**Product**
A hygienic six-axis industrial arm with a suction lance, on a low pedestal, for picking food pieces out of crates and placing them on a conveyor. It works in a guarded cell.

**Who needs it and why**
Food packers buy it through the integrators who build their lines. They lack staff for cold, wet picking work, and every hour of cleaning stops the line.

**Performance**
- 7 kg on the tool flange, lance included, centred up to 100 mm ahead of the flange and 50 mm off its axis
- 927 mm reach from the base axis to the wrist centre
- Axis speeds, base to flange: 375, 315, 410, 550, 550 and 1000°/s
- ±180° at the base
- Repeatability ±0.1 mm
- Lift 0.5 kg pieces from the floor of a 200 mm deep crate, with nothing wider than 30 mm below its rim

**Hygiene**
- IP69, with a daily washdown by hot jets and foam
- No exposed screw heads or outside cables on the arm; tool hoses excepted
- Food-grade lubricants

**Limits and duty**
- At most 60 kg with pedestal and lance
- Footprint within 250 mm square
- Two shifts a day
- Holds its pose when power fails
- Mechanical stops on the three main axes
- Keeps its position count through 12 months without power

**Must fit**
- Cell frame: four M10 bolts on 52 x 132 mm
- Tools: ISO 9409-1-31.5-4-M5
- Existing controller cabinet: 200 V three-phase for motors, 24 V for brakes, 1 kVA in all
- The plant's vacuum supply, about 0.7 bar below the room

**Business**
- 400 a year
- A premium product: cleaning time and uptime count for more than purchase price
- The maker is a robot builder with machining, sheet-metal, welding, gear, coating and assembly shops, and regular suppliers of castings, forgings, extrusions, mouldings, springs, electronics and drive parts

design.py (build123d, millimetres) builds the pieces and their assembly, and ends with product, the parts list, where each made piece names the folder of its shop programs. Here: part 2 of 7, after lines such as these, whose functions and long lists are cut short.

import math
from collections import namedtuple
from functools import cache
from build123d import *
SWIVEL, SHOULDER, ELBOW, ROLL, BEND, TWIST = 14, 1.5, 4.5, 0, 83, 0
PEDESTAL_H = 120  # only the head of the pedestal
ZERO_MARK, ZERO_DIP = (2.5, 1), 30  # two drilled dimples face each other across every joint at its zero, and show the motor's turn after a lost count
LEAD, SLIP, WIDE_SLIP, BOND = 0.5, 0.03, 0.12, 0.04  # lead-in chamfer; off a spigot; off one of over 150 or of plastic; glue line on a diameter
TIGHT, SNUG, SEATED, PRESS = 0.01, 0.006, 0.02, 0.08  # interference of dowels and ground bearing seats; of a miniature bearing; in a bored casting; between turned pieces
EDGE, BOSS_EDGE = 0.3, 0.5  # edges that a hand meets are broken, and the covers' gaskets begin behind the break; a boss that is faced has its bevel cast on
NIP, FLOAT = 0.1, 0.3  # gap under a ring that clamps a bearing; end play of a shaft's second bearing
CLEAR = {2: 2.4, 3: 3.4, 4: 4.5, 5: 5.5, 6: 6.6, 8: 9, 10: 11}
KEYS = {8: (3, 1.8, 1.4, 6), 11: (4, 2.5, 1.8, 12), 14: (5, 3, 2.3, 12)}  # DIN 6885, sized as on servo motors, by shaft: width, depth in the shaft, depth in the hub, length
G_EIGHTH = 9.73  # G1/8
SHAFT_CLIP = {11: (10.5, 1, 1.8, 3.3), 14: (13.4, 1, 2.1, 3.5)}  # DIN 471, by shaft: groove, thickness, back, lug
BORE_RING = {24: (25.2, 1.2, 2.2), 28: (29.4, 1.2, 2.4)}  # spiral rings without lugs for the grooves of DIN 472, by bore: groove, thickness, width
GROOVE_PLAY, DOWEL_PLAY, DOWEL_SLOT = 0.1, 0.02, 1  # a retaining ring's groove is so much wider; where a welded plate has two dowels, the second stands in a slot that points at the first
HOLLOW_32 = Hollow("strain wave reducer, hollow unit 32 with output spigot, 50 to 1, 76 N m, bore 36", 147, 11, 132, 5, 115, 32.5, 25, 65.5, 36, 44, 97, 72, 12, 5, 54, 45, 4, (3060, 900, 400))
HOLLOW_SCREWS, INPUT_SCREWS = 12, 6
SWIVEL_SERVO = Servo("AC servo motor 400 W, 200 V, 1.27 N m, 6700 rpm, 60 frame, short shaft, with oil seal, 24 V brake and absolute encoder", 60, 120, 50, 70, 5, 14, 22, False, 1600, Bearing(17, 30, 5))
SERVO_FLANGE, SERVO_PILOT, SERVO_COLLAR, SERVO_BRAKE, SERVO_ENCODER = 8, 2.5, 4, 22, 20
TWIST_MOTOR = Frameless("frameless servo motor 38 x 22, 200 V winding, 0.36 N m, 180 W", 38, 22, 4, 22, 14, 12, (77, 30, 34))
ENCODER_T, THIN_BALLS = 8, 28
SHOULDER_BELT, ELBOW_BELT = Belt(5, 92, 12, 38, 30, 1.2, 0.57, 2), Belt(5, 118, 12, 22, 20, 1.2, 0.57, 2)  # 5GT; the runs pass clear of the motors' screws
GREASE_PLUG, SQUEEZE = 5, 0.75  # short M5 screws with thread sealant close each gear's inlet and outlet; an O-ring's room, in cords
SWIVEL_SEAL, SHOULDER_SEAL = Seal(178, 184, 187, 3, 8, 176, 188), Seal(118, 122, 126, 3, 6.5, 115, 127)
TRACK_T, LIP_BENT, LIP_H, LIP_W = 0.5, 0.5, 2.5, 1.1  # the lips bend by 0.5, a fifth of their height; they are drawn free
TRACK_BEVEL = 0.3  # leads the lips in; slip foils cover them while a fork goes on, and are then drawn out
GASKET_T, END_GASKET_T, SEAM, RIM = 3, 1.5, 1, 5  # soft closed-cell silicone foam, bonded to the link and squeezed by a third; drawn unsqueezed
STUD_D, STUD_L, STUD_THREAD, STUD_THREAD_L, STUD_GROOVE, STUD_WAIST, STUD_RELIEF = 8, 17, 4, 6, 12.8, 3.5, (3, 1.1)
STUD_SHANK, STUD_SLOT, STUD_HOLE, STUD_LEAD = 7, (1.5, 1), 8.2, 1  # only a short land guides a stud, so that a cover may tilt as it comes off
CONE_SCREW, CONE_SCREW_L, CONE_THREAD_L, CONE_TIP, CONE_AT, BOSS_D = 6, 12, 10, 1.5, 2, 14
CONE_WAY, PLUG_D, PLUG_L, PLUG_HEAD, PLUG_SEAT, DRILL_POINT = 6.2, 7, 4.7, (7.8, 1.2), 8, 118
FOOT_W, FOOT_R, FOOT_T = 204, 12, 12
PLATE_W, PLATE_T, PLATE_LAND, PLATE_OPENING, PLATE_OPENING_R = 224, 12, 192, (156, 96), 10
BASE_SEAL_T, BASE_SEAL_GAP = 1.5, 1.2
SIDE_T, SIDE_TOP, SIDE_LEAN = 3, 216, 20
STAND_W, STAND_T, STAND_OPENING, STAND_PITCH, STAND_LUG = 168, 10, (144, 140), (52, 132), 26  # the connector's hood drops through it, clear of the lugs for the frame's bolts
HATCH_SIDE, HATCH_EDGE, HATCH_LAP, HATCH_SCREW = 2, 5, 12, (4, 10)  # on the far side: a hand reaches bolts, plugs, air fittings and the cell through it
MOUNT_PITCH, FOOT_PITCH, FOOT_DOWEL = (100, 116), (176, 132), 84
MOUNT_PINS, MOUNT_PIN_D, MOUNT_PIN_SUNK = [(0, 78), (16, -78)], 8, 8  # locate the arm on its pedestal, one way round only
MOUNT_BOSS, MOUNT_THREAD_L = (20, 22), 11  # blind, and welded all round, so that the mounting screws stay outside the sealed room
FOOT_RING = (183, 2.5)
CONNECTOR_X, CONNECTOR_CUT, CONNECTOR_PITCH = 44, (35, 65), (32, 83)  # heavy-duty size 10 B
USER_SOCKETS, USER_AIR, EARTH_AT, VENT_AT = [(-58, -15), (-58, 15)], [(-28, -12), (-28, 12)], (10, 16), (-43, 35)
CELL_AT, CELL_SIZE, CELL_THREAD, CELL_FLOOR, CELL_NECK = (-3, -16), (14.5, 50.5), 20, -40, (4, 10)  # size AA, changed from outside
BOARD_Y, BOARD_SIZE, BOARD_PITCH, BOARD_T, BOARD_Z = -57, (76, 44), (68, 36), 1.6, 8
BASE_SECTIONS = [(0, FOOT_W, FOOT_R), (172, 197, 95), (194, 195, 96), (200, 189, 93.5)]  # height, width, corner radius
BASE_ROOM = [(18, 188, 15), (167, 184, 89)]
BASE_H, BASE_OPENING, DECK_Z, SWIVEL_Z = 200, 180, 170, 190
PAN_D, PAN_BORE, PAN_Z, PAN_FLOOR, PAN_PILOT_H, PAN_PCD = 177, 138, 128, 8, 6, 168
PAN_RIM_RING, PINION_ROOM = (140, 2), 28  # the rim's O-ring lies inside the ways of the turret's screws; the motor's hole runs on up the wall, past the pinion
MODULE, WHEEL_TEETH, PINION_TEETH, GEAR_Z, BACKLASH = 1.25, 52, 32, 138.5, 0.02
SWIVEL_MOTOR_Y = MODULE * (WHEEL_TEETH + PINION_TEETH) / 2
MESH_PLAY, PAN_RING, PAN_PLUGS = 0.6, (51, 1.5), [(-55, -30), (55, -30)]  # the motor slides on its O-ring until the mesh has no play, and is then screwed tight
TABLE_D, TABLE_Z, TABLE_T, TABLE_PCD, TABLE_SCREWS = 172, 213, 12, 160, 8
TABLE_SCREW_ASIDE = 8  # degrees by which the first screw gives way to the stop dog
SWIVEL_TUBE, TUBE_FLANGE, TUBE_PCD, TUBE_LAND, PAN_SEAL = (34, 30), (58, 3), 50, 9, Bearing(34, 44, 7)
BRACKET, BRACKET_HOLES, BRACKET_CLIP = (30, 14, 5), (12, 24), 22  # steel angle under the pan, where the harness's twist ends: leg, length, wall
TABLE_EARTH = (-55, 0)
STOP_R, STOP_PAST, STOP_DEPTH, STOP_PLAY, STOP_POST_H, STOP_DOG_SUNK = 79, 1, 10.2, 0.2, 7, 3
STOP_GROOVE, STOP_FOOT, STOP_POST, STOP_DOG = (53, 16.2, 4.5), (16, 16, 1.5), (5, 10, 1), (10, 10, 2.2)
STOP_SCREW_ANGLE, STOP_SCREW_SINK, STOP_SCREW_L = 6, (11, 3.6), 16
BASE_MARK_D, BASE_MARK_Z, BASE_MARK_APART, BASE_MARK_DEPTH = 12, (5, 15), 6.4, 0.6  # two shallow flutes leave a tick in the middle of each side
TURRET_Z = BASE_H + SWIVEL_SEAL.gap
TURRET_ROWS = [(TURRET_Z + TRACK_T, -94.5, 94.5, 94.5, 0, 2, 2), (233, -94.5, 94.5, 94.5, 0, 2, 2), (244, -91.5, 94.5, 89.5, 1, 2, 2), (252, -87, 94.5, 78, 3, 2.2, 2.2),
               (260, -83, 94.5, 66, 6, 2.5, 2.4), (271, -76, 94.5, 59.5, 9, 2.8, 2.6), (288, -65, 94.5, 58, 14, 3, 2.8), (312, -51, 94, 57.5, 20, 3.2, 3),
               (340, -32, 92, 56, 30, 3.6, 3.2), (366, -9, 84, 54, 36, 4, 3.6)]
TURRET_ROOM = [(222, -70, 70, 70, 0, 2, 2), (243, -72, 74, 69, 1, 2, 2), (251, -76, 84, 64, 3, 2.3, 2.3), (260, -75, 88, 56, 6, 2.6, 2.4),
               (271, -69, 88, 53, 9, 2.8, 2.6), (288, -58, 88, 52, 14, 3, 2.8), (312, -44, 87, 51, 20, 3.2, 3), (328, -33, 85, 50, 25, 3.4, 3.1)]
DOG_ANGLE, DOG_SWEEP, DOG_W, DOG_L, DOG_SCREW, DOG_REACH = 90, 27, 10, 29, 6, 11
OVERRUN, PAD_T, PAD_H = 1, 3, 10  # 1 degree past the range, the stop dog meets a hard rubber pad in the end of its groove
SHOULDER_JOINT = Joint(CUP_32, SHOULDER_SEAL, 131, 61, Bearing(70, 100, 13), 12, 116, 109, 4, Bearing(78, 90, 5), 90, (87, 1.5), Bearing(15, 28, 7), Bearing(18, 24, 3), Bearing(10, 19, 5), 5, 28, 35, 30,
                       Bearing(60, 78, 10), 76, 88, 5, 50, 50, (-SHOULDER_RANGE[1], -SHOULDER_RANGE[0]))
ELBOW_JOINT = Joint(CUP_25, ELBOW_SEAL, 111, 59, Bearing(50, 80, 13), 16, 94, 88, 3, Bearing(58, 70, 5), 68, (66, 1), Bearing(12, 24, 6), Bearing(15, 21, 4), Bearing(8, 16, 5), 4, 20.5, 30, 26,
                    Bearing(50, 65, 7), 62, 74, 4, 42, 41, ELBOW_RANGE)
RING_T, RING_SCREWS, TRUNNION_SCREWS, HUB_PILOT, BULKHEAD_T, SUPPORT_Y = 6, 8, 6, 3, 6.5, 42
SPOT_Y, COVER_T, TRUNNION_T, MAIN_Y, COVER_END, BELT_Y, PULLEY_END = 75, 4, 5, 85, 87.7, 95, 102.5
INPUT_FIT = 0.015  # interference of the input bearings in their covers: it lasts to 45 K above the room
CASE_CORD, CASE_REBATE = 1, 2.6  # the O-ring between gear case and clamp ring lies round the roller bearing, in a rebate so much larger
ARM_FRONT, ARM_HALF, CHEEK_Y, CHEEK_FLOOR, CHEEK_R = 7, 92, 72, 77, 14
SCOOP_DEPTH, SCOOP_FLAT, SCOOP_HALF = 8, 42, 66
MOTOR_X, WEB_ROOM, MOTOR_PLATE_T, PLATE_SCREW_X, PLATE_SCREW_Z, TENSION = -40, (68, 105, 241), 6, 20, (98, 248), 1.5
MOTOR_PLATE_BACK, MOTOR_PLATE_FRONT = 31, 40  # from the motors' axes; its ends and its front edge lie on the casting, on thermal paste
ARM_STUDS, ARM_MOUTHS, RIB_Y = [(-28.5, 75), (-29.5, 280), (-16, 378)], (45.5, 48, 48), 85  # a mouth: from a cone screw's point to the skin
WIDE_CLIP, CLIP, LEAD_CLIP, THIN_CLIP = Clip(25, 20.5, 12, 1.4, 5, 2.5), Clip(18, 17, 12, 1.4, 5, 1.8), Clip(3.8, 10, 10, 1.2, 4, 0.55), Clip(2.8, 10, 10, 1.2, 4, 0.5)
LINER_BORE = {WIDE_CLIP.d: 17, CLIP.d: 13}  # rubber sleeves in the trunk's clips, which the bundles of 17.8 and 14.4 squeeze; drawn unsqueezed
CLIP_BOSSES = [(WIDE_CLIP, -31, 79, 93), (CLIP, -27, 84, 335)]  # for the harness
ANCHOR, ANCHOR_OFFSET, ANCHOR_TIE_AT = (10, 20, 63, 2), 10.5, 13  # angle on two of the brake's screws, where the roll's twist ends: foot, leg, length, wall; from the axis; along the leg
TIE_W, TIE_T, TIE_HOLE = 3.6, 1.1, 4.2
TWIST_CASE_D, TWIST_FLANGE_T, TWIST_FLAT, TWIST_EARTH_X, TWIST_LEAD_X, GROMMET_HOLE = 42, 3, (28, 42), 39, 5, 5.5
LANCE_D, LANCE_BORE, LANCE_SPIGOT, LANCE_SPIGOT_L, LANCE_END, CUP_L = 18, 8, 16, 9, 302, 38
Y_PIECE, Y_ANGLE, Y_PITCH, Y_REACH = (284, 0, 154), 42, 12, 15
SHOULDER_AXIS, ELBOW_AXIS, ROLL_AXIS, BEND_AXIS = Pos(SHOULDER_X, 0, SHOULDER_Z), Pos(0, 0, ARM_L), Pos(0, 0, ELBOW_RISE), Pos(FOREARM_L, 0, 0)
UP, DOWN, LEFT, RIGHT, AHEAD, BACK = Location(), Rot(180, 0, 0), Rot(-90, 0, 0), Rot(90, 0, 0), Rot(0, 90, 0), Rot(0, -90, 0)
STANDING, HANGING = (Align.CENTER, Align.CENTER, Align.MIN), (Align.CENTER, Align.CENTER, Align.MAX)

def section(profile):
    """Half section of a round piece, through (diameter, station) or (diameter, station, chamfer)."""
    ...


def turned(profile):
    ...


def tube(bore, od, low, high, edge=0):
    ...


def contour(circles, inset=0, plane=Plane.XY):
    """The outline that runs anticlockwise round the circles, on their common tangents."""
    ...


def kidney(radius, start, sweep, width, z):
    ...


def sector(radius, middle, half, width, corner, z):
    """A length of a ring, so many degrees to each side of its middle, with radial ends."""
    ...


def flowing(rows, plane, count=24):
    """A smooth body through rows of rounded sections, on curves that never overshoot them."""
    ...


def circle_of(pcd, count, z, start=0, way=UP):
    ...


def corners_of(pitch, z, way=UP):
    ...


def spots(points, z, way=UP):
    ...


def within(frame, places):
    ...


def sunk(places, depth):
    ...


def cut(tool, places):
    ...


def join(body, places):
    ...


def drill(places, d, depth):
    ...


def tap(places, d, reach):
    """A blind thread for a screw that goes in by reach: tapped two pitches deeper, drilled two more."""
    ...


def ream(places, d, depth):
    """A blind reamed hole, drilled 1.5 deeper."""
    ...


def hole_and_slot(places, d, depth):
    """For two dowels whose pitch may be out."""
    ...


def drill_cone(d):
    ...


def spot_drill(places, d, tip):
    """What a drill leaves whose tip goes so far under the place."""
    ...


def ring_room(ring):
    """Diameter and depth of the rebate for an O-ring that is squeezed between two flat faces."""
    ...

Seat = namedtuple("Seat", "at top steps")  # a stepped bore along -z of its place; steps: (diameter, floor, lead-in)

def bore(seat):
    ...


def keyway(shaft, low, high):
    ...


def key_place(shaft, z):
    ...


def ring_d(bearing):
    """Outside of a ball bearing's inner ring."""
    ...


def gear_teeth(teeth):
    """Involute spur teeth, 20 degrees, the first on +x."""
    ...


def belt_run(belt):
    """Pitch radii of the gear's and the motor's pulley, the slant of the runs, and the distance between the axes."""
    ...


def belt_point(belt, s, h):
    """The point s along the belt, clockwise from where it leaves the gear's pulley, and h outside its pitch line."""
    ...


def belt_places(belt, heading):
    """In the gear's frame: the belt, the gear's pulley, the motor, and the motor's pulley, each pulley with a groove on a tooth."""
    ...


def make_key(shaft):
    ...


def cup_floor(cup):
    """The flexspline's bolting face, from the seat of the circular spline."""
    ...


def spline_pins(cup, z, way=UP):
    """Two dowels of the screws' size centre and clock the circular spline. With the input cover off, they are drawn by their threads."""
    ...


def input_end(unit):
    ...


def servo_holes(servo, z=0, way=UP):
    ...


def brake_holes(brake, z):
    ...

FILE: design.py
def brake_disc(brake, gap):
    return [(brake.bore + 5 + gap, 1 - gap), (brake.bore + 5 + gap, 3 - gap), (brake.pcd - 7 + gap, 3 - gap), (brake.pcd - 7 + gap, 5 + gap), (brake.bore + 5 + gap, 5 + gap)]


@cache
def make_brake_magnet(brake):
    with BuildPart() as magnet:
        revolve(section([(brake.bore + 5.3, 0), (brake.od, 0, LEAD), (brake.od, brake.length, LEAD), (brake.bore + 5.3, brake.length), *brake_disc(brake, 0.3)[:0:-1]]), Axis.Z)
        drill(brake_holes(brake, brake.length), CLEAR[brake.screw], brake.length)
    return magnet.part


@cache
def make_brake_disc(brake):
    return turned([(brake.bore, 1), *brake_disc(brake, 0), (brake.bore + 5, 11), (brake.bore, 11)])


@cache
def make_encoder_reader(brake):
    with BuildPart() as reader:
        revolve(section([(brake.bore + 13, 0), (brake.od - 1, 0), (brake.od - 1, ENCODER_T), (brake.bore + 3, ENCODER_T), (brake.bore + 3, 6), (brake.bore + 13, 6)]), Axis.Z)
        with Locations(Rot(0, 0, 180) * Pos(brake.pcd / 2 - 3, 0, ENCODER_T)):
            Box(5, 10, 2, align=STANDING)  # keyed socket
        drill(brake_holes(brake, ENCODER_T), CLEAR[brake.screw], ENCODER_T)
    return reader.part


@cache
def make_encoder_ring(brake):
    return tube(brake.bore, brake.bore + 12, 1, 5.5, 0.3)


# Toothed belts and their pulleys; each pulley has one flange, so that the belt goes on from the side

@cache
def make_belt(belt):
    r1, r2, _, span = belt_run(belt)
    half = 0.3 * belt.pitch
    with BuildPart() as loop:
        extrude(contour([(0, 0, r1 + belt.back), (span, 0, r2 + belt.back)]), belt.width / 2, both=True)
        with BuildSketch():
            with BuildLine():
                for k in range(belt.teeth):
                    s, onward = (k + 0.5) * belt.pitch, ((k + 1) % belt.teeth + 0.5) * belt.pitch
                    ThreePointArc(belt_point(belt, s - half, -belt.land), belt_point(belt, s, -belt.land - belt.tooth), belt_point(belt, s + half, -belt.land))
                    Line(belt_point(belt, s + half, -belt.land), belt_point(belt, onward - half, -belt.land))
            make_face()
        extrude(amount=belt.width, both=True, mode=Mode.SUBTRACT)
    return loop.part


@cache
def make_pulley(belt, teeth, shaft, boss, low, high, flange, recess=None):
    """About the belt's middle. flange: -1 on the inner side, 1 on the outer."""
    od, half = teeth * belt.pitch / math.pi - 2 * belt.land, belt.width / 2 + 0.2
    with BuildPart() as pulley:
        with BuildSketch():
            Circle(od / 2)
            with PolarLocations(od / 2 - belt.tooth + 0.31 * belt.pitch, teeth):
                Circle(0.33 * belt.pitch, mode=Mode.SUBTRACT)
        extrude(amount=half, both=True)
        add(tube(0, od + belt.pitch, *sorted((flange * half, flange * (half + 0.6)))))
        if recess:
            drill([Pos(0, 0, -half - 0.6) * DOWN], *recess)
        add(tube(0, boss, low, high))
        drill([Pos(0, 0, high)], shaft, high - low)
        keyway(shaft, low, high)
        if shaft < 10:
            drill([Pos(od, 0, 0) * AHEAD], 3, od)  # for the set screw on the key
    return pulley.part


# Connectors and air fittings: the seat on z = 0, the outside along +z

@cache
def make_robot_connector():
    (wide, long), pitch = CONNECTOR_CUT, CONNECTOR_PITCH
    with BuildPart() as housing:
        with BuildSketch():
            RectangleRounded(43, 93, 4)
        extrude(amount=4)
        with BuildSketch(Plane.XY.offset(4)):
            RectangleRounded(43, 73, 6)
        extrude(amount=25)
        with BuildSketch():
            RectangleRounded(wide - 2, long - 2, 4)  # the insert, with its crimp contacts
        extrude(amount=-FOOT_T - 2)
        drill(corners_of(pitch, 4), CLEAR[4], 4)
    return housing.part


@cache
def make_connector_hood():
    with BuildPart() as hood:
        with BuildSketch(Plane.XY.offset(29)):
            RectangleRounded(43, 73, 6)
        extrude(amount=50, taper=3)
        with BuildSketch(Plane.XY.offset(79)):
            RegularPolygon(15, 6, major_radius=False)
        extrude(amount=19)
        with Locations((22.5, 0, 29), (-22.5, 0, 29)):
            Box(4, 40, 8, align=STANDING)  # locking lever
    return hood.part


@cache
def make_m12_socket(capped):
    with BuildPart() as socket:
        add(turned([(0, -20), (11, -20), (11, -FOOT_T), (16, -FOOT_T, 0.8), (16, 0), (0, 0)]))
        if capped:
            add(turned([(0, 0), (30, 0), (30, 3.5), (26, 6), (0, 6)]))
        else:
            with BuildSketch():
                RegularPolygon(9.5, 6, major_radius=False)
            extrude(amount=4)
            add(tube(12, 15, 4, 13))
    return socket.part


@cache
def make_air_fitting(hose, thread, tail):
    """G1/8 push-in fitting; a bulkhead one takes a 4 mm tube inside."""
    with BuildPart() as fitting:
        revolve(section([(0, -thread), (G_EIGHTH, -thread, LEAD), (G_EIGHTH, 0), (hose + 5.8, 0), (hose + 5.8, 16, LEAD), (hose + 2, 16), (hose + 2, 17), (hose + 4, 17), (hose + 4, 18.5), (0, 18.5)]), Axis.Z)
        with BuildSketch():
            RegularPolygon(hose / 2 + 3.5, 6, major_radius=False)
        extrude(amount=5)
        if tail:
            add(tube(0, 8.4, -thread - tail, -thread))
        drill([Pos(0, 0, 18.5)], hose + 0.2, 15)
        drill([Pos(0, 0, 4)], 4.2, 4 + thread + tail)
    return fitting.part


@cache
def make_vent_plug():
    with BuildPart() as plug:
        add(turned([(0, -9), (G_EIGHTH, -9, LEAD), (G_EIGHTH, 0), (15, 0), (15, 3, 1), (0, 3)]))
        with BuildSketch(Plane.XY.offset(3)):
            RegularPolygon(2.5, 6, major_radius=False)
        extrude(amount=-3, mode=Mode.SUBTRACT)
    return plug.part


@cache
def make_test_plug():
    """Its smooth head has no socket, and is turned with soft-jawed pliers."""
    return turned([(0, -9), (G_EIGHTH, -9, LEAD), (G_EIGHTH, 0), (18, 0), (18, 4), (14, 6), (0, 6)])


@cache
def make_cell_holder():
    way, (flange, neck), low = CELL_SIZE[0] + LEAD, CELL_NECK, CELL_FLOOR - 4
    return turned([(0, low), (CELL_THREAD - 2, low, 1), (CELL_THREAD - 2, -FOOT_T), (CELL_THREAD, -FOOT_T, 0.8), (CELL_THREAD, 0), (26, 0), (26, flange), (CELL_THREAD, flange),
                   (CELL_THREAD, neck, LEAD), (way, neck), (way, CELL_FLOOR), (0, CELL_FLOOR)])


@cache
def make_cell_cap():
    low, contact = CELL_NECK[0], CELL_FLOOR + CELL_SIZE[1]
    return turned([(CELL_THREAD, low), (25, low), (25, contact + 3, 1), (0, contact + 3), (0, contact), (CELL_THREAD, contact)])


@cache
def make_cell():
    d, length = CELL_SIZE
    return turned([(0, 0), (d, 0, 0.4), (d, length - 1, 0.4), (5.5, length - 1), (5.5, length), (0, length)])


@cache
def make_earth_lug(d):
    with BuildPart() as lug:
        add(tube(d + 0.3, 2 * d, 0, 0.8))
        with Locations((0.75 * d, 0, 0)):
            Box(1.25 * d, d, 0.8, align=(Align.MIN, Align.CENTER, Align.MIN))
        join(tube(0, d, 1.75 * d, 3.5 * d), [Pos(0, 0, d / 2) * AHEAD])
    return lug.part


@cache
def make_inline_plug(size):
    """Plug and socket, mated, about their middle."""
    d, half = size[0], size[1] / 2
    return turned([(0, -half), (d - 3, -half), (d - 1, 5 - half), (d - 1, -4), (d, -4, 0.3), (d, 4, 0.3), (d - 1, 4), (d - 1, half - 5), (d - 3, half), (0, half)])


@cache
def make_grommet():
    wall = (TWIST_CASE_D - TWIST_MOTOR.od) / 2
    return turned([(4, -wall), (GROMMET_HOLE + 0.3, -wall, 0.3), (GROMMET_HOLE + 0.3, 0), (8, 0), (8, 1.5, 0.4), (4, 1.5, 0.4)])


@cache
def make_p_clip(size):
    """The screw along z, out at +x; the harness along y."""
    t = size.t
    r, bend, upper = (size.d + t) / 2, 1 + t / 2, 1.5 * t + 0.2
    fall = math.degrees(math.asin((r + t / 2 - upper - bend) / (r + bend)))
    x, end = (r + bend) * math.cos(math.radians(fall)), size.reach + size.width / 2
    with BuildPart() as clip:
        with BuildLine(Plane.XZ) as path:
            Line((end, t / 2), (0, t / 2))
            CenterArc((0, r + t / 2), r, -90, -270 - fall)
            CenterArc((x, upper + bend), bend, 180 - fall, 90 + fall)
            Line((x, upper), (end, upper))
        with BuildSketch(Plane(origin=(end, 0, t / 2), x_dir=(0, 1, 0), z_dir=(-1, 0, 0))):
            Rectangle(size.width, t)
        sweep(path=path.line)
        drill([Pos(size.reach, 0, 5)], size.screw + 0.3, 5)
        fillet(clip.edges().filter_by(Axis.Z).group_by(Axis.X)[-1], 0.4 * size.width)
    return clip.part


def grip(size):
    """A clip's two tails, under the screw."""
    return 2 * size.t + 0.2


def clip_eye(size):
    return Pos(0, 0, size.t + size.d / 2) * LEFT


@cache
def make_liner(size):
    return tube(LINER_BORE[size.d], size.d, -size.width / 2, size.width / 2)


@cache
def make_cable_tie():
    """Drawn tight round a liner and through the anchor's leg, which lies on the liner's +x side."""
    r, back = CLIP.d / 2, CLIP.d / 2 + ANCHOR[3]
    with BuildPart() as tie:
        with BuildSketch():
            for more, mode in ((TIE_T, Mode.ADD), (0, Mode.SUBTRACT)):
                Circle(r + more, mode=mode)
                Rectangle(back + more, 2 * (r + more), align=(Align.MIN, Align.CENTER), mode=mode)
        extrude(amount=TIE_W / 2, both=True)
        with Locations((-r - TIE_T / 2, 0, 0)):
            Box(4, 5, TIE_W + 2.4, align=(Align.MAX, Align.CENTER, Align.CENTER))  # head
    return tie.part


@cache
def make_y_piece():
    with BuildPart() as piece:
        join(tube(0, 11.6, -Y_REACH, 0, 1), [Pos(side * Y_PITCH / 2, 0, 0) for side in (-1, 1)])
        with BuildSketch(Plane.XY.offset(-4)):
            SlotCenterToCenter(Y_PITCH, 12.6)
        extrude(amount=7)
        add(tube(0, 14, 1, Y_REACH, 1))
        drill([Pos(side * Y_PITCH / 2, 0, -Y_REACH) * DOWN for side in (-1, 1)], 6.2, Y_REACH)
        drill([Pos(0, 0, Y_REACH)], 8.2, Y_REACH + 2)
    return piece.part


@cache
def make_cup_fitting():
    with BuildPart() as fitting:
        add(turned([(0, -7.5), (G_EIGHTH, -7.5, LEAD), (G_EIGHTH, 0), (12, 0), (12, 14), (0, 14)]))
        with BuildSketch():
            RegularPolygon(8, 6, major_radius=False)
        extrude(amount=4)
        drill([Pos(0, 0, 14)], 5, 21.5)
    return fitting.part


@cache
def make_suction_cup():
    outside = [(22, 4), (22, 19), (17, 21.5), (22, 24.5), (22, 25.5), (17, 28), (22, 30.5), (22, 31.5), (18, 34), (26, CUP_L)]
    return turned([*outside, *((d - 3, z) for d, z in outside[:1:-1]), (12, 17), (12, 4)])


# Pedestal head and foot plate

PLATE_Z, LAND_R = -FOOT_T - PLATE_T, FOOT_R - (FOOT_W - PLATE_LAND) / 2
SIDE_H = (PEDESTAL_H + PLATE_Z - STAND_T - SIDE_T * math.sin(math.radians(SIDE_LEAN))) / math.cos(math.radians(SIDE_LEAN))
SIDES = [Rot(0, 0, 90 * k) * Pos(0, -SIDE_TOP / 2, PLATE_Z) * Rot(90 + SIDE_LEAN, 0, 0) for k in range(4)]
HATCH = SIDES[HATCH_SIDE] * Pos(0, 0, SIDE_T + BASE_SEAL_GAP)
MOUNT_SCREWS = corners_of(MOUNT_PITCH, PLATE_Z, DOWN)
FOOT_SCREWS = corners_of(FOOT_PITCH, -5.5, DOWN) + corners_of(FOOT_PITCH[::-1], -5.5, DOWN)
FOOT_DOWELS = spots([(FOOT_DOWEL, -FOOT_DOWEL), (-FOOT_DOWEL, FOOT_DOWEL)], 0)
FOOT_GROOVE = (sum(FOOT_RING) - 3.3, sum(FOOT_RING) + 3.3, 2)
CONNECTOR = Pos(CONNECTOR_X, 0, -FOOT_T) * DOWN
CELL_HOLDER = Pos(*CELL_AT, -FOOT_T) * DOWN
STANDOFFS = within(Pos(0, BOARD_Y, 0), corners_of(BOARD_PITCH, 0))


@cache
def make_pedestal_flange():
    with BuildPart() as flange:
        with BuildSketch():
            RectangleRounded(STAND_W, STAND_W, FOOT_R)
            RectangleRounded(*STAND_OPENING, 6, mode=Mode.SUBTRACT)
            with Locations(*corners_of(STAND_PITCH, 0)):
                Circle(STAND_LUG / 2)
        extrude(amount=STAND_T)
        drill(corners_of(STAND_PITCH, STAND_T), CLEAR[10], STAND_T)
    return flange.part


def side_corners(inset):
    """Of a pedestal side's outline, so far inside its edges."""
    slope = math.sin(math.radians(SIDE_LEAN))
    top, foot = ((SIDE_TOP / 2 - down * slope - inset * math.hypot(1, slope), -down) for down in (inset, SIDE_H - inset))
    return [(-top[0], top[1]), (-foot[0], foot[1]), foot, top]


def side_outline(inset):
    with BuildSketch() as sketch:
        Polygon(*side_corners(inset), align=None)
        fillet(sketch.vertices(), HATCH_LAP / 2)
    return sketch.sketch


def hatch_screws(z):
    corners = side_corners(HATCH_EDGE + HATCH_LAP / 2)
    return spots(corners + [(x / 3, y) for x, y in corners], z)


@cache
def make_pedestal_side():
    with BuildPart() as side:
        with BuildSketch():
            Polygon(*side_corners(0), align=None)
        extrude(amount=SIDE_T)
    return side.part


@cache
def make_hatch_side():
    with BuildPart() as side:
        add(make_pedestal_side())
        extrude(side_outline(HATCH_EDGE + HATCH_LAP), SIDE_T, mode=Mode.SUBTRACT)
        drill(hatch_screws(SIDE_T), HATCH_SCREW[0], SIDE_T)
    return side.part


@cache
def make_hatch():
    with BuildPart() as hatch:
        extrude(side_outline(HATCH_EDGE), SIDE_T)
        drill(hatch_screws(SIDE_T), CLEAR[HATCH_SCREW[0]], SIDE_T)
    return hatch.part


@cache
def make_hatch_gasket():
    with BuildPart() as gasket:
        extrude(side_outline(HATCH_EDGE), BASE_SEAL_T)
        extrude(side_outline(HATCH_EDGE + HATCH_LAP), BASE_SEAL_T, mode=Mode.SUBTRACT)
        drill(hatch_screws(BASE_SEAL_T), CLEAR[HATCH_SCREW[0]], BASE_SEAL_T)
    return gasket.part


@cache
def make_pedestal_plate():
    rim, slope = PLATE_T - BASE_SEAL_GAP, (PLATE_W - FOOT_W) / 2
    with BuildPart() as plate:
        with BuildSketch():
            RectangleRounded(PLATE_W, PLATE_W, FOOT_R + slope)
        extrude(amount=rim)
        chamfer(plate.faces().sort_by(Axis.Z)[-1].edges(), slope)
        with BuildSketch(Plane.XY.offset(rim)):
            RectangleRounded(PLATE_LAND, PLATE_LAND, LAND_R)  # metal bears on metal inside the seal
        extrude(amount=BASE_SEAL_GAP)
        with BuildSketch():
            RectangleRounded(*PLATE_OPENING, PLATE_OPENING_R)
        extrude(amount=PLATE_T, mode=Mode.SUBTRACT)
        chamfer(plate.faces().sort_by(Axis.Z)[0].edges(), EDGE)
        drill(corners_of(MOUNT_PITCH, PLATE_T), CLEAR[10], PLATE_T)
        ream(spots(MOUNT_PINS, PLATE_T), MOUNT_PIN_D - TIGHT, MOUNT_PIN_SUNK)
    return plate.part


@cache
def make_base_seal():
    with BuildPart() as seal:
        with BuildSketch():
            RectangleRounded(FOOT_W, FOOT_W, FOOT_R)
            offset(amount=(PLATE_LAND - FOOT_W) / 2 + 0.3, mode=Mode.SUBTRACT)
        extrude(amount=BASE_SEAL_T)
    return seal.part


@cache
def make_foot_plate():
    with BuildPart() as plate:
        with BuildSketch():
            RectangleRounded(FOOT_W, FOOT_W, FOOT_R)
            with Locations((CONNECTOR_X, 0)):
                RectangleRounded(*CONNECTOR_CUT, 4, mode=Mode.SUBTRACT)
        extrude(amount=-FOOT_T)
        with BuildSketch():  # the gasket's rebate; the base bears on the land inside it
            Rectangle(FOOT_W, FOOT_W)
            RectangleRounded(PLATE_LAND, PLATE_LAND, LAND_R, mode=Mode.SUBTRACT)
        extrude(amount=-BASE_SEAL_GAP, mode=Mode.SUBTRACT)
        cut(tube(*FOOT_GROOVE[:2], -FOOT_GROOVE[2], 0), [UP])
        hole_and_slot(spots(MOUNT_PINS, -FOOT_T, DOWN), MOUNT_PIN_D, 6.5)
        drill(corners_of(MOUNT_PITCH, 0), CLEAR[10], FOOT_T)
        drill(FOOT_SCREWS, CLEAR[6], FOOT_T)
        drill(sunk(FOOT_SCREWS, -FOOT_T), 11, FOOT_T)
        ream(FOOT_DOWELS, 6 - TIGHT, 6)
        tap(within(CONNECTOR, corners_of(CONNECTOR_PITCH, 0)), 4, 6)
        drill(spots(USER_SOCKETS, 0), 16, FOOT_T)
        drill(spots([*USER_AIR, VENT_AT], 0), G_EIGHTH, FOOT_T)
        drill(spots([CELL_AT], 0), CELL_THREAD, FOOT_T)
        tap(STANDOFFS, 3, 6)
        tap(spots([EARTH_AT], 0), 4, 5.2)
    return plate.part


@cache
def make_mount_boss():
    d, length = MOUNT_BOSS
    with BuildPart() as boss:
        revolve(section([(0, -length), (d, -length, 1), (d, 0), (0, 0)]), Axis.Z)
        tap([UP], 10, MOUNT_THREAD_L)
    return boss.part


@cache
def make_encoder_board():
    with BuildPart() as board:
        with BuildSketch():
            Rectangle(*BOARD_SIZE)
        extrude(amount=BOARD_T)
        drill(corners_of(BOARD_PITCH, BOARD_T), 3.2, BOARD_T)
    return board.part


# Joint seals

@cache
def make_joint_seal(seal):
    """The thin lip flares outward: it follows the track with little drag, and a jet presses it shut."""
    body, root, tip, lip = seal.seat - BOND, seal.gap - LIP_H, seal.od - 0.4, seal.gap + LIP_BENT
    return turned([(seal.bore, -seal.depth), (body, -seal.depth, 0.6), (body, root), (tip, lip), (tip - 2 * LIP_W, lip), (body - 2 * LIP_W, root), (seal.bore, root - 0.5)])


def track_profile(seal, bore):
    """The lip runs on z = 0."""
    return [(bore, 0), (seal.track, 0, TRACK_BEVEL), (seal.track, TRACK_T), (bore, TRACK_T)]


@cache
def make_seal_track(seal):
    return turned(track_profile(seal, seal.land + 0.4))


@cache
def make_gear_track(seal, cup, pilot):
    """On the drive side the track reaches in under the circular spline, and is clamped with it."""
    with BuildPart() as track:
        revolve(section(track_profile(seal, pilot + 0.6)), Axis.Z)
        drill(circle_of(cup.pcd, cup.screws, TRACK_T) + spline_pins(cup, TRACK_T), CLEAR[cup.screw], TRACK_T)
    return track.part


def seal_step(seal, face):
    return seal.seat, face - seal.depth, 0.3


# Base and swivel drive

SWIVEL_UNIT, SWIVEL_MOTOR = Pos(0, 0, SWIVEL_Z), Pos(0, SWIVEL_MOTOR_Y, PAN_Z)
SWIVEL_SHAFT = SWIVEL_MOTOR * Rot(0, 0, 180 / PINION_TEETH)
WHEEL_TOP, TABLE_TOP = SWIVEL_Z + input_end(HOLLOW_32), TABLE_Z + TABLE_T
SWIVEL_SCREWS = circle_of(HOLLOW_32.pcd, HOLLOW_SCREWS, SWIVEL_Z + HOLLOW_32.flange)
PAN_SCREWS = circle_of(PAN_PCD, 4, PAN_Z, 45, DOWN)
WHEEL_SCREWS = circle_of(HOLLOW_32.in_pcd, INPUT_SCREWS, WHEEL_TOP - 7, way=DOWN)
TABLE_OUTPUT_SCREWS = circle_of(HOLLOW_32.out_pcd, HOLLOW_32.out_screws, TABLE_TOP)
TURRET_SCREWS = circle_of(TABLE_PCD, 1, TABLE_Z, TABLE_SCREW_ASIDE, DOWN) + circle_of(TABLE_PCD, TABLE_SCREWS, TABLE_Z, way=DOWN)[1:]
TURRET_WAYS = [Rot(0, 0, SWIVEL) * at * DOWN for at in sunk(TURRET_SCREWS, SWIVEL_Z - TABLE_Z)]
TURRET_DOWEL = circle_of(TABLE_PCD, 1, TABLE_TOP, 180 / TABLE_SCREWS, DOWN)
TUBE_SCREWS = circle_of(TUBE_PCD, 3, TABLE_TOP + TUBE_FLANGE[1])
TABLE_LUG = Pos(*TABLE_EARTH, TABLE_TOP)
BRACKET_AT = Pos(-WIDE_CLIP.d / 2 - WIDE_CLIP.t, -WIDE_CLIP.reach, PAN_Z) * Rot(0, 180, 0)
BRACKET_SCREWS, BRACKET_THREAD = spots([(x, 0) for x in BRACKET_HOLES], BRACKET[2]), Pos(0, 0, BRACKET_CLIP) * BACK
BASE_TOP = Seat(UP, BASE_H, [seal_step(SWIVEL_SEAL, BASE_H), (SWIVEL_SEAL.bore, SWIVEL_Z, 0), (HOLLOW_32.body, DECK_Z - 4, LEAD)])
BASE_MOUTH = Seat(DOWN, 0, [(BASE_OPENING, -BASE_ROOM[0][0] - 1, 0)])
STOP_ANGLE = SWIVEL + 180 - 180 / TABLE_SCREWS  # between two of the holes for the turret's screws
STOP_SWING, STOP_FLOOR = STOP_DOG[0] + STOP_POST[0] + STOP_PAST, SWIVEL_Z - STOP_DEPTH
BUFFER_HALF = (STOP_GROOVE[0] - STOP_FOOT[0] - STOP_SWING) / 2
STOP_SLIDER, STOP_DOG_AT, STOP_DOG_Z = Rot(0, 0, STOP_ANGLE), Rot(0, 0, STOP_ANGLE - 180), (SWIVEL_Z + 1, TABLE_Z + STOP_DOG_SUNK)
STOP_BUFFERS = [STOP_SLIDER * Rot(0, 0, side * (STOP_GROOVE[0] - BUFFER_HALF)) * Pos(0, 0, STOP_FLOOR) for side in (-1, 1)]
STOP_SCREWS = [Rot(0, 0, side * STOP_SCREW_ANGLE) * Pos(STOP_R, 0, TABLE_TOP - STOP_SCREW_SINK[1]) for side in (-1, 1)]
STOP_GRIP = TABLE_T - STOP_DOG_SUNK - STOP_SCREW_SINK[1]
BASE_MARKS = [Rot(0, 0, 90 * k) * Pos(FOOT_W / 2 - 0.2 - BASE_MARK_DEPTH + BASE_MARK_D / 2, side * BASE_MARK_APART / 2, 0) for k in range(4) for side in (-1, 1)]
BASE_ZERO = [Pos(-BASE_SECTIONS[2][1] / 2, 0, BASE_SECTIONS[2][0] - 3) * BACK]


def slider_groove():
    """Its floor."""
    return sector(STOP_R, STOP_ANGLE, *STOP_GROOVE, STOP_FLOOR)


def dog_pocket():
    """Its floor, in the turntable's underside."""
    half, width, corner = STOP_DOG
    return sector(STOP_R, STOP_ANGLE - 180, half + 0.02, width + 0.06, corner, STOP_DOG_Z[1])


def squircles(sections):
    with BuildPart() as body:
        for z, width, radius in sections:
            with BuildSketch(Plane.XY.offset(z)):
                RectangleRounded(width, width, radius)
        loft(ruled=True)
    return body.part


@cache
def base_room():
    with BuildPart() as room:
        add(squircles(BASE_ROOM))
        fillet([edge for face in room.faces().filter_by(Plane.XY) for edge in face.edges()], 3)
    return room.part

@cache
def make_base():
    with BuildPart() as base:
        add(squircles(BASE_SECTIONS))
        cut(base_room(), [UP])
        bore(BASE_TOP)
        bore(BASE_MOUTH)
        drill([Pos(0, 0, DECK_Z)], PAN_D, PAN_PILOT_H)  # the gear pan's seat under the deck
        drill(circle_of(HOLLOW_32.pcd, HOLLOW_SCREWS, SWIVEL_Z) + circle_of(PAN_PCD, 4, SWIVEL_Z, 45), 5, SWIVEL_Z - DECK_Z)
        drill(TURRET_WAYS, 11, SWIVEL_Z - DECK_Z)  # the turret's screws go in through these
        tap(sunk(FOOT_SCREWS, 5.5), 6, 10.5)
        hole_and_slot([at * DOWN for at in FOOT_DOWELS], 6, 11)
        extrude(slider_groove(), STOP_DEPTH, dir=(0, 0, 1), mode=Mode.SUBTRACT)
        cut(tube(0, BASE_MARK_D, *BASE_MARK_Z), BASE_MARKS)
        spot_drill(BASE_ZERO, *ZERO_MARK)
    return base.part


@cache
def make_stop_slider():
    """A long shoe with a low post, so that the dog can't tip it. The reducer's flange lies over the whole of its inner edge."""
    with BuildPart() as slider:
        extrude(sector(STOP_R, 0, *STOP_FOOT, STOP_FLOOR), STOP_DEPTH - STOP_PLAY, dir=(0, 0, 1))
        extrude(sector(STOP_R, 0, *STOP_POST, STOP_FLOOR), STOP_DEPTH + STOP_POST_H, dir=(0, 0, 1))
    return slider.part


@cache
def make_swivel_buffer():
    """90 Shore A, bonded to the groove's end. It takes 17 J at two fifths of its length and 34 J at half, and is renewed after a crash."""
    _, width, corner = STOP_GROOVE
    with BuildPart() as buffer:
        extrude(sector(STOP_R, 0, BUFFER_HALF, width - STOP_PLAY, corner, 0), STOP_DEPTH - STOP_PLAY, dir=(0, 0, 1))
    return buffer.part


@cache
def make_swivel_dog():
    low, top = STOP_DOG_Z
    with BuildPart() as dog:
        extrude(sector(STOP_R, 0, *STOP_DOG, low), top - low, dir=(0, 0, 1))
        tap(sunk(STOP_SCREWS, STOP_GRIP), DOG_SCREW, STOP_SCREW_L - STOP_GRIP)
    return dog.part


@cache
def make_gear_pan():
    """It keeps its grease in on a wall or ceiling too: a liquid gasket lies under the reducer's flange, the turntable and the guide tube's flange."""
    floor, middle, pilot, (rebate, deep) = PAN_Z + PAN_FLOOR, (PAN_Z + DECK_Z) / 2, PAN_D - WIDE_SLIP, ring_room(PAN_RIM_RING)
    with BuildPart() as pan:
        revolve(section([(PAN_SEAL.bore + 4, PAN_Z), (PAN_D - 0.6, PAN_Z, LEAD), (PAN_D - 0.6, middle), (pilot, middle), (pilot, DECK_Z, LEAD), (rebate, DECK_Z), (rebate, DECK_Z - deep),
                         (PAN_BORE, DECK_Z - deep), (PAN_BORE, floor), (PAN_SEAL.od, floor, LEAD), (PAN_SEAL.od, floor - PAN_SEAL.width), (PAN_SEAL.bore + 4, floor - PAN_SEAL.width)]), Axis.Z)
        drill(PAN_SCREWS, CLEAR[5], DECK_Z - PAN_Z)
        bore(PAN_PILOT)
        tap(within(SWIVEL_MOTOR, servo_holes(SWIVEL_SERVO, 0, DOWN)), SWIVEL_SERVO.screw, PAN_FLOOR)
        drill(within(BRACKET_AT, sunk(BRACKET_SCREWS, BRACKET[2])), 5, PAN_FLOOR)
        drill(spots(PAN_PLUGS, PAN_Z, DOWN), GREASE_PLUG, PAN_FLOOR)
    return pan.part


@cache
def make_harness_bracket():
    leg, length, wall = BRACKET
    with BuildPart() as bracket:
        with BuildSketch(Plane.XZ):
            Polygon((0, 0), (leg, 0), (leg, wall), (wall, wall), (wall, leg), (0, leg), align=None)
        extrude(amount=length / 2, both=True)
        drill(BRACKET_SCREWS, CLEAR[5], wall)
        drill([BRACKET_THREAD], 5, wall)
    return bracket.part


PAN_PILOT = Seat(SWIVEL_MOTOR * DOWN, 0, [(ring_room(PAN_RING)[0], -ring_room(PAN_RING)[1], 0), (SWIVEL_SERVO.pilot + MESH_PLAY, -PINION_ROOM, 0.3)])
WHEEL_RIM, PINION_HUB = 3, 24


@cache
def make_swivel_wheel():
    with BuildPart() as wheel:
        extrude(Pos(0, 0, GEAR_Z) * gear_teeth(WHEEL_TEETH), WHEEL_TOP + WHEEL_RIM - GEAR_Z)
        bore(Seat(UP, WHEEL_TOP + WHEEL_RIM, [(HOLLOW_32.in_d, WHEEL_TOP, LEAD), (HOLLOW_32.bore, GEAR_Z, 0)]))
        drill(WHEEL_SCREWS, CLEAR[4], 7)
        drill(sunk(WHEEL_SCREWS, -6), 7.5, 6)
    return wheel.part


@cache
def make_swivel_pinion():
    low, top = SERVO_COLLAR, SWIVEL_SERVO.reach + 0.5
    with BuildPart() as pinion:
        extrude(Pos(0, 0, GEAR_Z - PAN_Z) * gear_teeth(PINION_TEETH), top + PAN_Z - GEAR_Z)
        add(tube(0, PINION_HUB, low, top))
        bore(Seat(DOWN, -low, [(SWIVEL_SERVO.shaft, -top, LEAD)]))
        keyway(SWIVEL_SERVO.shaft, low, top)
    return pinion.part


@cache
def make_turntable():
    face = SWIVEL_Z + HOLLOW_32.face
    with BuildPart() as table:
        revolve(section([(HOLLOW_32.out_d, TABLE_Z, LEAD), (TABLE_D - WIDE_SLIP, TABLE_Z, LEAD), (TABLE_D - WIDE_SLIP, TABLE_TOP, 1), (SWIVEL_TUBE[0] + 1, TABLE_TOP, LEAD),
                         (SWIVEL_TUBE[0] + 1, face + 2), (HOLLOW_32.shaft + 3, face + 2), (HOLLOW_32.shaft + 3, face), (HOLLOW_32.out_d, face)]), Axis.Z)
        drill(TABLE_OUTPUT_SCREWS, CLEAR[5], TABLE_T)
        drill(TURRET_SCREWS, CLEAR[6], TABLE_T)
        ream([at * DOWN for at in TURRET_DOWEL], 6 - TIGHT, 8)
        tap(sunk(TUBE_SCREWS, TUBE_FLANGE[1]), 3, 5)
        tap([TABLE_LUG], 4, 5.2)
        extrude(dog_pocket(), STOP_DOG_SUNK, dir=(0, 0, -1), mode=Mode.SUBTRACT)
        drill(within(STOP_DOG_AT, STOP_SCREWS), CLEAR[DOG_SCREW], STOP_GRIP)
        drill(within(STOP_DOG_AT, sunk(STOP_SCREWS, -STOP_SCREW_SINK[1])), *STOP_SCREW_SINK)
    return table.part


@cache
def make_swivel_tube():
    """Keeps the harness off the reducer's fast shaft. The pan's seal runs on its lower end, which is hardened and ground."""
    (od, way), (flange, thick), seat, low = SWIVEL_TUBE, TUBE_FLANGE, SWIVEL_TUBE[0] + 1 - WIDE_SLIP, TABLE_TOP - 7
    with BuildPart() as guide:
        revolve(section([(way, PAN_Z - 2), (od, PAN_Z - 2, 1), (od, PAN_Z + TUBE_LAND), (od + 0.4, PAN_Z + TUBE_LAND + 1), (od + 0.4, low - 1),
                         (seat, low), (seat, TABLE_TOP), (flange, TABLE_TOP), (flange, TABLE_TOP + thick, LEAD),
                         (way, TABLE_TOP + thick, 1.5)]), Axis.Z)
        drill(TUBE_SCREWS, CLEAR[3], thick)
    return guide.part


# Gear cartridge and trunnion of shoulder and elbow

def face_y(j):
    return j.barrel + j.seal.gap + TRACK_T


def spline_y(j):
    return face_y(j) - TRACK_T - j.cup.width


def wave_y(j):
    """The outer end of the wave generator's hub."""
    return spline_y(j) + j.cup.width + j.cup.proud


def floor_y(j):
    return spline_y(j) + cup_floor(j.cup)


def pocket_y(j):
    return j.roller_y - RING_T - 5.5


def support_y(j):
    return j.barrel - j.seal.depth - j.support.width


def cup_screws(j):
    return circle_of(j.cup.boss_pcd, j.cup.boss_screws, floor_y(j) + j.cup.boss_t)


def ring_screws(j):
    return circle_of(j.ring_pcd, RING_SCREWS, j.roller_y - RING_T, way=DOWN)


def case_ring(j):
    return j.roller.od, CASE_CORD


def shaft_groove(j):
    """For the circlip that keeps the wave generator against the shaft's collar: diameter, from, to."""
    groove, t, _, _ = SHAFT_CLIP[j.cup.shaft]
    return groove, spline_y(j) - t - GROOVE_PLAY, spline_y(j)


def cover_groove(j):
    """For the ring that keeps the input bearing against the cover's shoulder: diameter, from, to."""
    groove, t, _ = BORE_RING[j.main.od]
    return groove, MAIN_Y, MAIN_Y + t + GROOVE_PLAY


def hub_dowel(j, way=UP):
    return circle_of(2 * j.dowel_r, 1, j.roller_y - HUB_PILOT, 180 / j.cup.boss_screws, way)


def spline_screws(j, y=SPOT_Y + COVER_T):
    return circle_of(j.cup.pcd, j.cup.screws, y)


def pin_y(j):
    return SPOT_Y - FLOAT - j.pin_l


def spline_rings(ring, seat, width):
    """An O-ring on each face of a circular spline."""
    half = ring_room(ring)[1] / 2
    return [Pos(0, 0, z) for z in (seat - half, seat + width + half)]


def cover_spigot(pilot, ring, face):
    """It holds the outer O-ring on the spline's face."""
    lip, level = pilot - 2.6 * ring[1], face + ring_room(ring)[1]
    return [(lip, face + FLOAT), (lip, level), (pilot - SLIP, level, 0.3)]


def grease_ports(pilot, y):
    return circle_of(pilot - 16, 2, y)


def trunnion_screws(j, y=SPOT_Y + TRUNNION_T):
    return circle_of(j.trunnion_pcd, TRUNNION_SCREWS, y)


def trunnion_d(j):
    return 2 * j.dog_r + DOG_W + 2


def dog_screws(j, y=SPOT_Y + TRUNNION_T):
    return [at for side in (-1, 1) for at in circle_of(2 * j.dog_r, 1, y, DOG_ANGLE + side * DOG_SWEEP / 2)]


def dog_outline(j, y, wider=0):
    return kidney(j.dog_r, DOG_ANGLE - DOG_SWEEP / 2, DOG_SWEEP, DOG_W + wider, y)


def stop_ends(j):
    past = OVERRUN + DOG_SWEEP / 2 + math.degrees((PAD_T - 0.5) / j.dog_r)
    return DOG_ANGLE + j.sweep[0] - past, DOG_ANGLE + j.sweep[1] + past


def stop_groove(j, wider=0):
    """Its floor."""
    start, end = stop_ends(j)
    return kidney(j.dog_r, start, end - start, DOG_W + 1 + wider, SPOT_Y - DOG_L - 1)


def stop_pads(j):
    return [Rot(0, 0, angle) * Pos(j.dog_r, 0, SPOT_Y - DOG_L - 1) * Rot(0, 0, way) for angle, way in zip(stop_ends(j), (-90, 90))]


def shaft_keys(j):
    return [key_place(j.cup.shaft, z) for z in (wave_y(j) - KEYS[j.cup.shaft][3] / 2 - 2, BELT_Y - 1)]


def end_screw(j):
    return 5 if j.cup.shaft > 12 else 4


@cache
def make_gear_case(j):
    seat, top, inside, (rebate, deep) = spline_y(j), j.roller_y + j.roller.width, round(j.cup.teeth_d + 2.5), ring_room(j.o_ring)
    mouth, floor = j.roller.od + CASE_REBATE, j.roller_y + SQUEEZE * CASE_CORD
    with BuildPart() as case:
        revolve(section([(j.roller.od, floor, 0.2), (mouth, floor), (mouth, j.roller_y + NIP), (j.case_d, j.roller_y + NIP, LEAD),
                         (j.case_d, seat + 4, LEAD), (j.cup.od, seat + 4, LEAD), (j.cup.od, seat), (rebate, seat),
                         (rebate, seat - deep), (inside, seat - deep), (inside, top + 8), (j.roller.od - 10, top + 5), (j.roller.od - 10, top), (j.roller.od, top)]), Axis.Z)
        tap(spline_screws(j, seat), j.cup.screw, seat + j.spline_screw_l - SPOT_Y - COVER_T)
        ream(spline_pins(j.cup, seat), j.cup.screw + TIGHT, seat - pin_y(j))
        tap(sunk(ring_screws(j), RING_T + NIP), j.ring_screw, 6)
    return case.part


@cache
def make_clamp_ring(j):
    low = j.roller_y - RING_T
    with BuildPart() as ring:
        revolve(section([(j.lip.od, low, LEAD), (j.case_d, low, LEAD), (j.case_d, j.roller_y), (j.lip.od - 3, j.roller_y), (j.lip.od - 3, low + j.lip.width), (j.lip.od, low + j.lip.width)]), Axis.Z)
        drill(ring_screws(j), CLEAR[j.ring_screw], RING_T)
    return ring.part


@cache
def make_output_hub(j):
    """Its pilot is faced to suit the bearing's width, so that the cup's screws clamp hub and inner ring together."""
    low, top, floor, nose = j.roller_y - HUB_PILOT, j.roller_y + j.roller.width, floor_y(j), floor_y(j) + j.cup.boss_t
    with BuildPart() as hub:
        revolve(section([(j.nose.od - 3, low), (j.roller.bore - SLIP, low, LEAD), (j.roller.bore - SLIP, j.roller_y), (j.roller.bore, j.roller_y + LEAD), (j.roller.bore, top), (j.roller.bore + 6, top),
                         (j.roller.bore + 6, top + 3, LEAD), (j.cup.boss, top + 3), (j.cup.boss, floor), (j.cup.bore - SLIP, floor), (j.cup.bore - SLIP, nose, LEAD), (j.nose.od + SEATED, nose, 0.3),
                         (j.nose.od + SEATED, nose - j.nose.width - FLOAT), (j.nose.od - 3, nose - j.nose.width - FLOAT)]), Axis.Z)
        drill(sunk(cup_screws(j), j.cup.boss_t), CLEAR[j.cup.boss_screw], floor - low)
        ream(hub_dowel(j, DOWN), j.dowel - TIGHT, 6)
    return hub.part


@cache
def make_input_shaft(j):
    """Its collar is hardened and ground for the seal's lip."""
    d, nose, hub, seat = j.cup.shaft, floor_y(j) + j.cup.boss_t, wave_y(j), MAIN_Y - j.main.width
    tip, back, collar = j.nose.bore + SNUG, ring_d(j.nose) - 0.4, j.input_seal.bore
    with BuildPart() as shaft:
        revolve(section([(0, nose - j.nose.width), (tip, nose - j.nose.width, LEAD), (tip, nose), (back, nose), (back, nose + 2), (d, nose + 4), (d, hub), (collar, hub), (collar, seat, LEAD),
                         (j.main.bore + TIGHT, seat), (j.main.bore + TIGHT, MAIN_Y - 0.8), (d, MAIN_Y - 0.2), (d, PULLEY_END - 0.5, LEAD), (0, PULLEY_END - 0.5)]), Axis.Z)
        groove, low, high = shaft_groove(j)
        cut(tube(groove, d + 1, low, high), [UP])
        cut(make_key(d), shaft_keys(j))
        tap([Pos(0, 0, PULLEY_END - 0.5)], end_screw(j), 8)
    return shaft.part


@cache
def make_input_cover(j):
    face, top, recess = face_y(j) - TRACK_T, SPOT_Y + COVER_T, j.cover_pilot - 8
    seat, shoulder = j.main.od - INPUT_FIT, MAIN_Y - j.main.width
    with BuildPart() as cover:
        revolve(section([(recess, face + FLOAT), *cover_spigot(j.cover_pilot, j.o_ring, face), (j.cover_pilot - SLIP, SPOT_Y), (j.cup.od, SPOT_Y), (j.cup.od, top, LEAD), (j.main.od + 8, top),
                         (j.main.od + 8, COVER_END, LEAD), (seat, COVER_END, 0.3), (seat, shoulder), (j.input_seal.od, shoulder), (j.input_seal.od, SPOT_Y, 0.3), (recess, SPOT_Y)]), Axis.Z)
        cut(tube(0, *cover_groove(j)), [UP])
        drill(spline_screws(j), CLEAR[j.cup.screw], COVER_T)
        drill(grease_ports(j.cover_pilot, top), GREASE_PLUG, COVER_T)
    return cover.part


def trunnion_profile(support, low, face, seat, top, pilot, od, way):
    """Its bearing floats: the crossed roller bearing opposite is clamped, and sets the link's place."""
    shoulder = low + support.width + FLOAT
    return [(way, low, 1), (support.bore - SLIP, low, LEAD), (support.bore - SLIP, shoulder), (support.bore + 4, shoulder), (support.bore + 4, face), (pilot - SLIP, face, LEAD),
            (pilot - SLIP, seat), (od, seat), (od, top, LEAD), (way, top, 2)]


@cache
def make_trunnion(j):
    with BuildPart() as trunnion:
        revolve(section(trunnion_profile(j.support, support_y(j), face_y(j), SPOT_Y, SPOT_Y + TRUNNION_T, j.pilot, trunnion_d(j), j.way)), Axis.Z)
        drill(trunnion_screws(j), CLEAR[j.trunnion_screw], TRUNNION_T)
        drill(dog_screws(j), CLEAR[DOG_SCREW], TRUNNION_T)
    return trunnion.part


@cache
def make_stop_dog(j):
    """Screwed under the trunnion's flange, it stands through a slot in the cheek into the barrel's groove."""
    with BuildPart() as dog:
        extrude(dog_outline(j, SPOT_Y - DOG_L), DOG_L, dir=(0, 0, 1))
        tap(dog_screws(j, SPOT_Y), DOG_SCREW, DOG_REACH)
    return dog.part


@cache
def make_stop_pad():
    """A crescent between the round end of the groove and that of the dog; it is renewed after a crash."""
    with BuildPart() as pad:
        with BuildSketch():
            Circle(DOG_W / 2 + 0.45)
            with Locations((0.5 - PAD_T, 0)):
                Circle(DOG_W / 2, mode=Mode.SUBTRACT)
            split(bisect_by=Plane.YZ.offset(0.5))
        extrude(amount=PAD_H)
    return pad.part


def barrel(j):
    return turned([(0, -j.barrel), (j.seal.od + 1, -j.barrel), (j.barrel_d - 2.2, 3 - j.barrel), (j.barrel_d, 0), (j.barrel_d - 2.2, j.barrel - 3), (j.seal.od + 1, j.barrel), (0, j.barrel)])


def barrel_zero(j):
    return Pos(j.barrel_d / 2 - 1, 7 - j.barrel, 0) * AHEAD


def cheek_zero(j):
    return Pos((j.seal.track + 1) / 2, -face_y(j) - 4, 0) * AHEAD


def barrel_seats(j, axis):
    """The gear's pocket, the hub's recess in the boss that stands in it, and the seat of the opposite bearing."""
    return (Seat(axis * LEFT, j.barrel, [seal_step(j.seal, j.barrel), (j.seal.bore, j.roller_y, 0)]),
            Seat(axis * LEFT, j.roller_y, [(j.roller.bore, j.roller_y - HUB_PILOT, LEAD)]),
            Seat(axis * RIGHT, j.barrel, [seal_step(j.seal, j.barrel), (j.support.od - SEATED, support_y(j), LEAD), (j.support.od - 5, SUPPORT_Y - 1, 0)]))


def machine_barrel(j, axis):
    for seat in barrel_seats(j, axis):
        bore(seat)
    cut(turned([(j.lip.bore, pocket_y(j)), (j.seal.bore, pocket_y(j)), (j.seal.bore, j.roller_y), (j.lip.bore - 2 * LEAD, j.roller_y), (j.lip.bore, j.roller_y - LEAD)]), [axis * LEFT])
    drill(within(axis * LEFT, circle_of(j.cup.boss_pcd, j.cup.boss_screws, j.roller_y - HUB_PILOT)), j.cup.boss_screw, j.roller_y - HUB_PILOT - pocket_y(j) + BULKHEAD_T + 1)
    ream(within(axis * LEFT, hub_dowel(j)), j.dowel + 0.02, 7)
    cut(extrude(stop_groove(j), DOG_L, dir=(0, 0, 1), mode=Mode.PRIVATE), [axis * RIGHT])


# Turret

TURRET_FOOT = Seat(DOWN, -TURRET_Z, [(TABLE_D, -TABLE_TOP, LEAD)])
TURRET_ZERO = [Pos(TURRET_ROWS[0][1], 0, TURRET_Z + 6) * BACK, SHOULDER_AXIS * Rot(0, ZERO_DIP, 0) * barrel_zero(SHOULDER_JOINT)]


@cache
def turret_skin():
    with BuildPart() as skin:
        add(flowing(TURRET_ROWS, Plane.XY, 32))
        join(barrel(SHOULDER_JOINT), [SHOULDER_AXIS * LEFT])
    return skin.part


@cache
def turret_room():
    j = SHOULDER_JOINT
    with BuildPart() as room:
        add(flowing(TURRET_ROOM, Plane.XY))
        join(tube(0, j.barrel_d - 13, -SUPPORT_Y - 1, 0), [SHOULDER_AXIS * LEFT])
        cut(tube(0, j.barrel_d, pocket_y(j) - BULKHEAD_T, j.barrel), [SHOULDER_AXIS * LEFT])  # bulkhead and the wall round the gear
        cut(tube(0, j.barrel_d, SUPPORT_Y, j.barrel), [SHOULDER_AXIS * RIGHT])
    return room.part


@cache
def make_turret():
    with BuildPart() as turret:
        add(turret_skin())
        add(tube(0, SWIVEL_SEAL.land, TURRET_Z, TURRET_Z + TRACK_T))
        cut(turret_room(), [UP])
        bore(TURRET_FOOT)
        tap(sunk(TURRET_SCREWS, TABLE_T), 6, 13)
        ream(TURRET_DOWEL, 6.02, 9)
        machine_barrel(SHOULDER_JOINT, SHOULDER_AXIS)
        spot_drill(TURRET_ZERO, *ZERO_MARK)
    return turret.part


# Cover fixing

def cone_places(studs, turns):
    """The cone screws of these studs; turns: the direction of each about its stud."""
    return [at * Rot(0, 0, turn) * Pos(CONE_AT, 0, -STUD_GROOVE) * AHEAD for at, turn in zip(studs, turns)]


def plug_places(cones, mouths):
    return [at * Pos(0, 0, mouth) for at, mouth in zip(cones, mouths)]


PLUG_TIP = PLUG_HEAD[1] + drill_cone(PLUG_HEAD[0])


def stud_seats(studs, level, cones, mouths, longer=0):
    """level: from the cover's boss down to the hole's mouth."""
    for at in studs:
        bore(Seat(at, -level, [(STUD_HOLE, -STUD_L - longer, STUD_LEAD)]))
    drill(sunk(cones, -CONE_THREAD_L), CONE_SCREW, CONE_THREAD_L)
    for at, mouth in zip(cones, mouths):
        cut(tube(0, CONE_WAY, CONE_THREAD_L, mouth), [at])
    spot_drill(plug_places(cones, mouths), PLUG_SEAT, PLUG_TIP)


def stud_boss(length):
    return turned([(0, 0), (BOSS_D - 1, 0), (BOSS_D - 1 + 0.06 * length, length), (0, length)])


@cache
def make_draw_stud(longer=0):
    end, flank, (neck, relief) = -STUD_L - longer, -STUD_GROOVE - longer - CONE_TIP / 2 + CONE_AT - STUD_WAIST / 2, STUD_RELIEF
    with BuildPart() as stud:
        revolve(section([(0, end), (STUD_D, end, LEAD), (STUD_D, flank - (STUD_D - STUD_WAIST) / 2), (STUD_WAIST, flank), (STUD_WAIST, flank + 3.3), (STUD_SHANK, flank + 3.3), (STUD_SHANK, 0),
                         (neck, 0), (neck, relief), (STUD_THREAD, relief), (STUD_THREAD, STUD_THREAD_L, LEAD), (0, STUD_THREAD_L)]), Axis.Z)
        with Locations((0, 0, end)):
            Box(STUD_D, *STUD_SLOT, align=STANDING, mode=Mode.SUBTRACT)  # for the screwdriver
    return stud.part


# Lower arm

ARM_JOINTS = [(SHOULDER_JOINT, UP), (ELBOW_JOINT, ELBOW_AXIS)]
SHOULDER_BELT_AT = belt_places(SHOULDER_BELT, -math.degrees(math.acos(MOTOR_X / belt_run(SHOULDER_BELT)[3])))
ELBOW_BELT_AT = belt_places(ELBOW_BELT, math.degrees(math.acos(MOTOR_X / belt_run(ELBOW_BELT)[3])))
SHOULDER_MOTOR, ELBOW_MOTOR = (axis * LEFT * at[2] * Pos(0, 0, CHEEK_FLOOR) for axis, at in ((UP, SHOULDER_BELT_AT), (ELBOW_AXIS, ELBOW_BELT_AT)))
MOTOR_PLATE = LEFT * Pos(0, 0, CHEEK_FLOOR)
MOTOR_PLATE_SCREWS = spots([(MOTOR_X + side * PLATE_SCREW_X, -z) for side in (-1, 1) for z in PLATE_SCREW_Z], MOTOR_PLATE_T)
MOTOR_PLATE_SIZE = (MOTOR_PLATE_BACK + MOTOR_PLATE_FRONT, PLATE_SCREW_Z[1] - PLATE_SCREW_Z[0] + 14)
MOTOR_RECESS = (MOTOR_PLATE_SIZE[0] + 3, MOTOR_PLATE_SIZE[1] + 4, 7)
MOTOR_PLATE_MIDDLE = (MOTOR_X + (MOTOR_PLATE_FRONT - MOTOR_PLATE_BACK) / 2, -sum(PLATE_SCREW_Z) / 2)
CLIP_SCREWS = [Pos(x, -y, z) * RIGHT for _, x, y, z in CLIP_BOSSES]
ARM_ZERO = [Rot(0, ZERO_DIP, 0) * cheek_zero(SHOULDER_JOINT), ELBOW_AXIS * cheek_zero(ELBOW_JOINT)]
SIDE = Plane.XZ


def arm_studs(side):
    return [Pos(x, side * (ARM_HALF + SEAM), z) * (LEFT if side > 0 else RIGHT) for x, z in ARM_STUDS]


def arm_cones(side):
    return cone_places(arm_studs(side), [180] * len(ARM_STUDS))


def cheek_seats(j, axis):
    return [Seat(axis * way, ARM_HALF, [(spot, SPOT_Y, 0), (pilot, face_y(j) - 1, LEAD)]) for way, spot, pilot in ((LEFT, j.cup.od + 2, j.cover_pilot), (RIGHT, trunnion_d(j) + 2, j.pilot))]


def scoop(z, depth):
    """A section of the hollow in the web's front."""
    floor, edge = ARM_FRONT - depth, ARM_FRONT + 1
    with BuildSketch(Plane.XY.offset(z)) as sketch:
        with BuildLine():
            FilletPolyline((edge, -SCOOP_HALF - 3), (floor, -SCOOP_FLAT), (floor, SCOOP_FLAT), (edge, SCOOP_HALF + 3), radius=30)
            Polyline((edge, SCOOP_HALF + 3), (40, SCOOP_HALF + 3), (40, -SCOOP_HALF - 3), (edge, -SCOOP_HALF - 3))
        make_face()
    return sketch.sketch
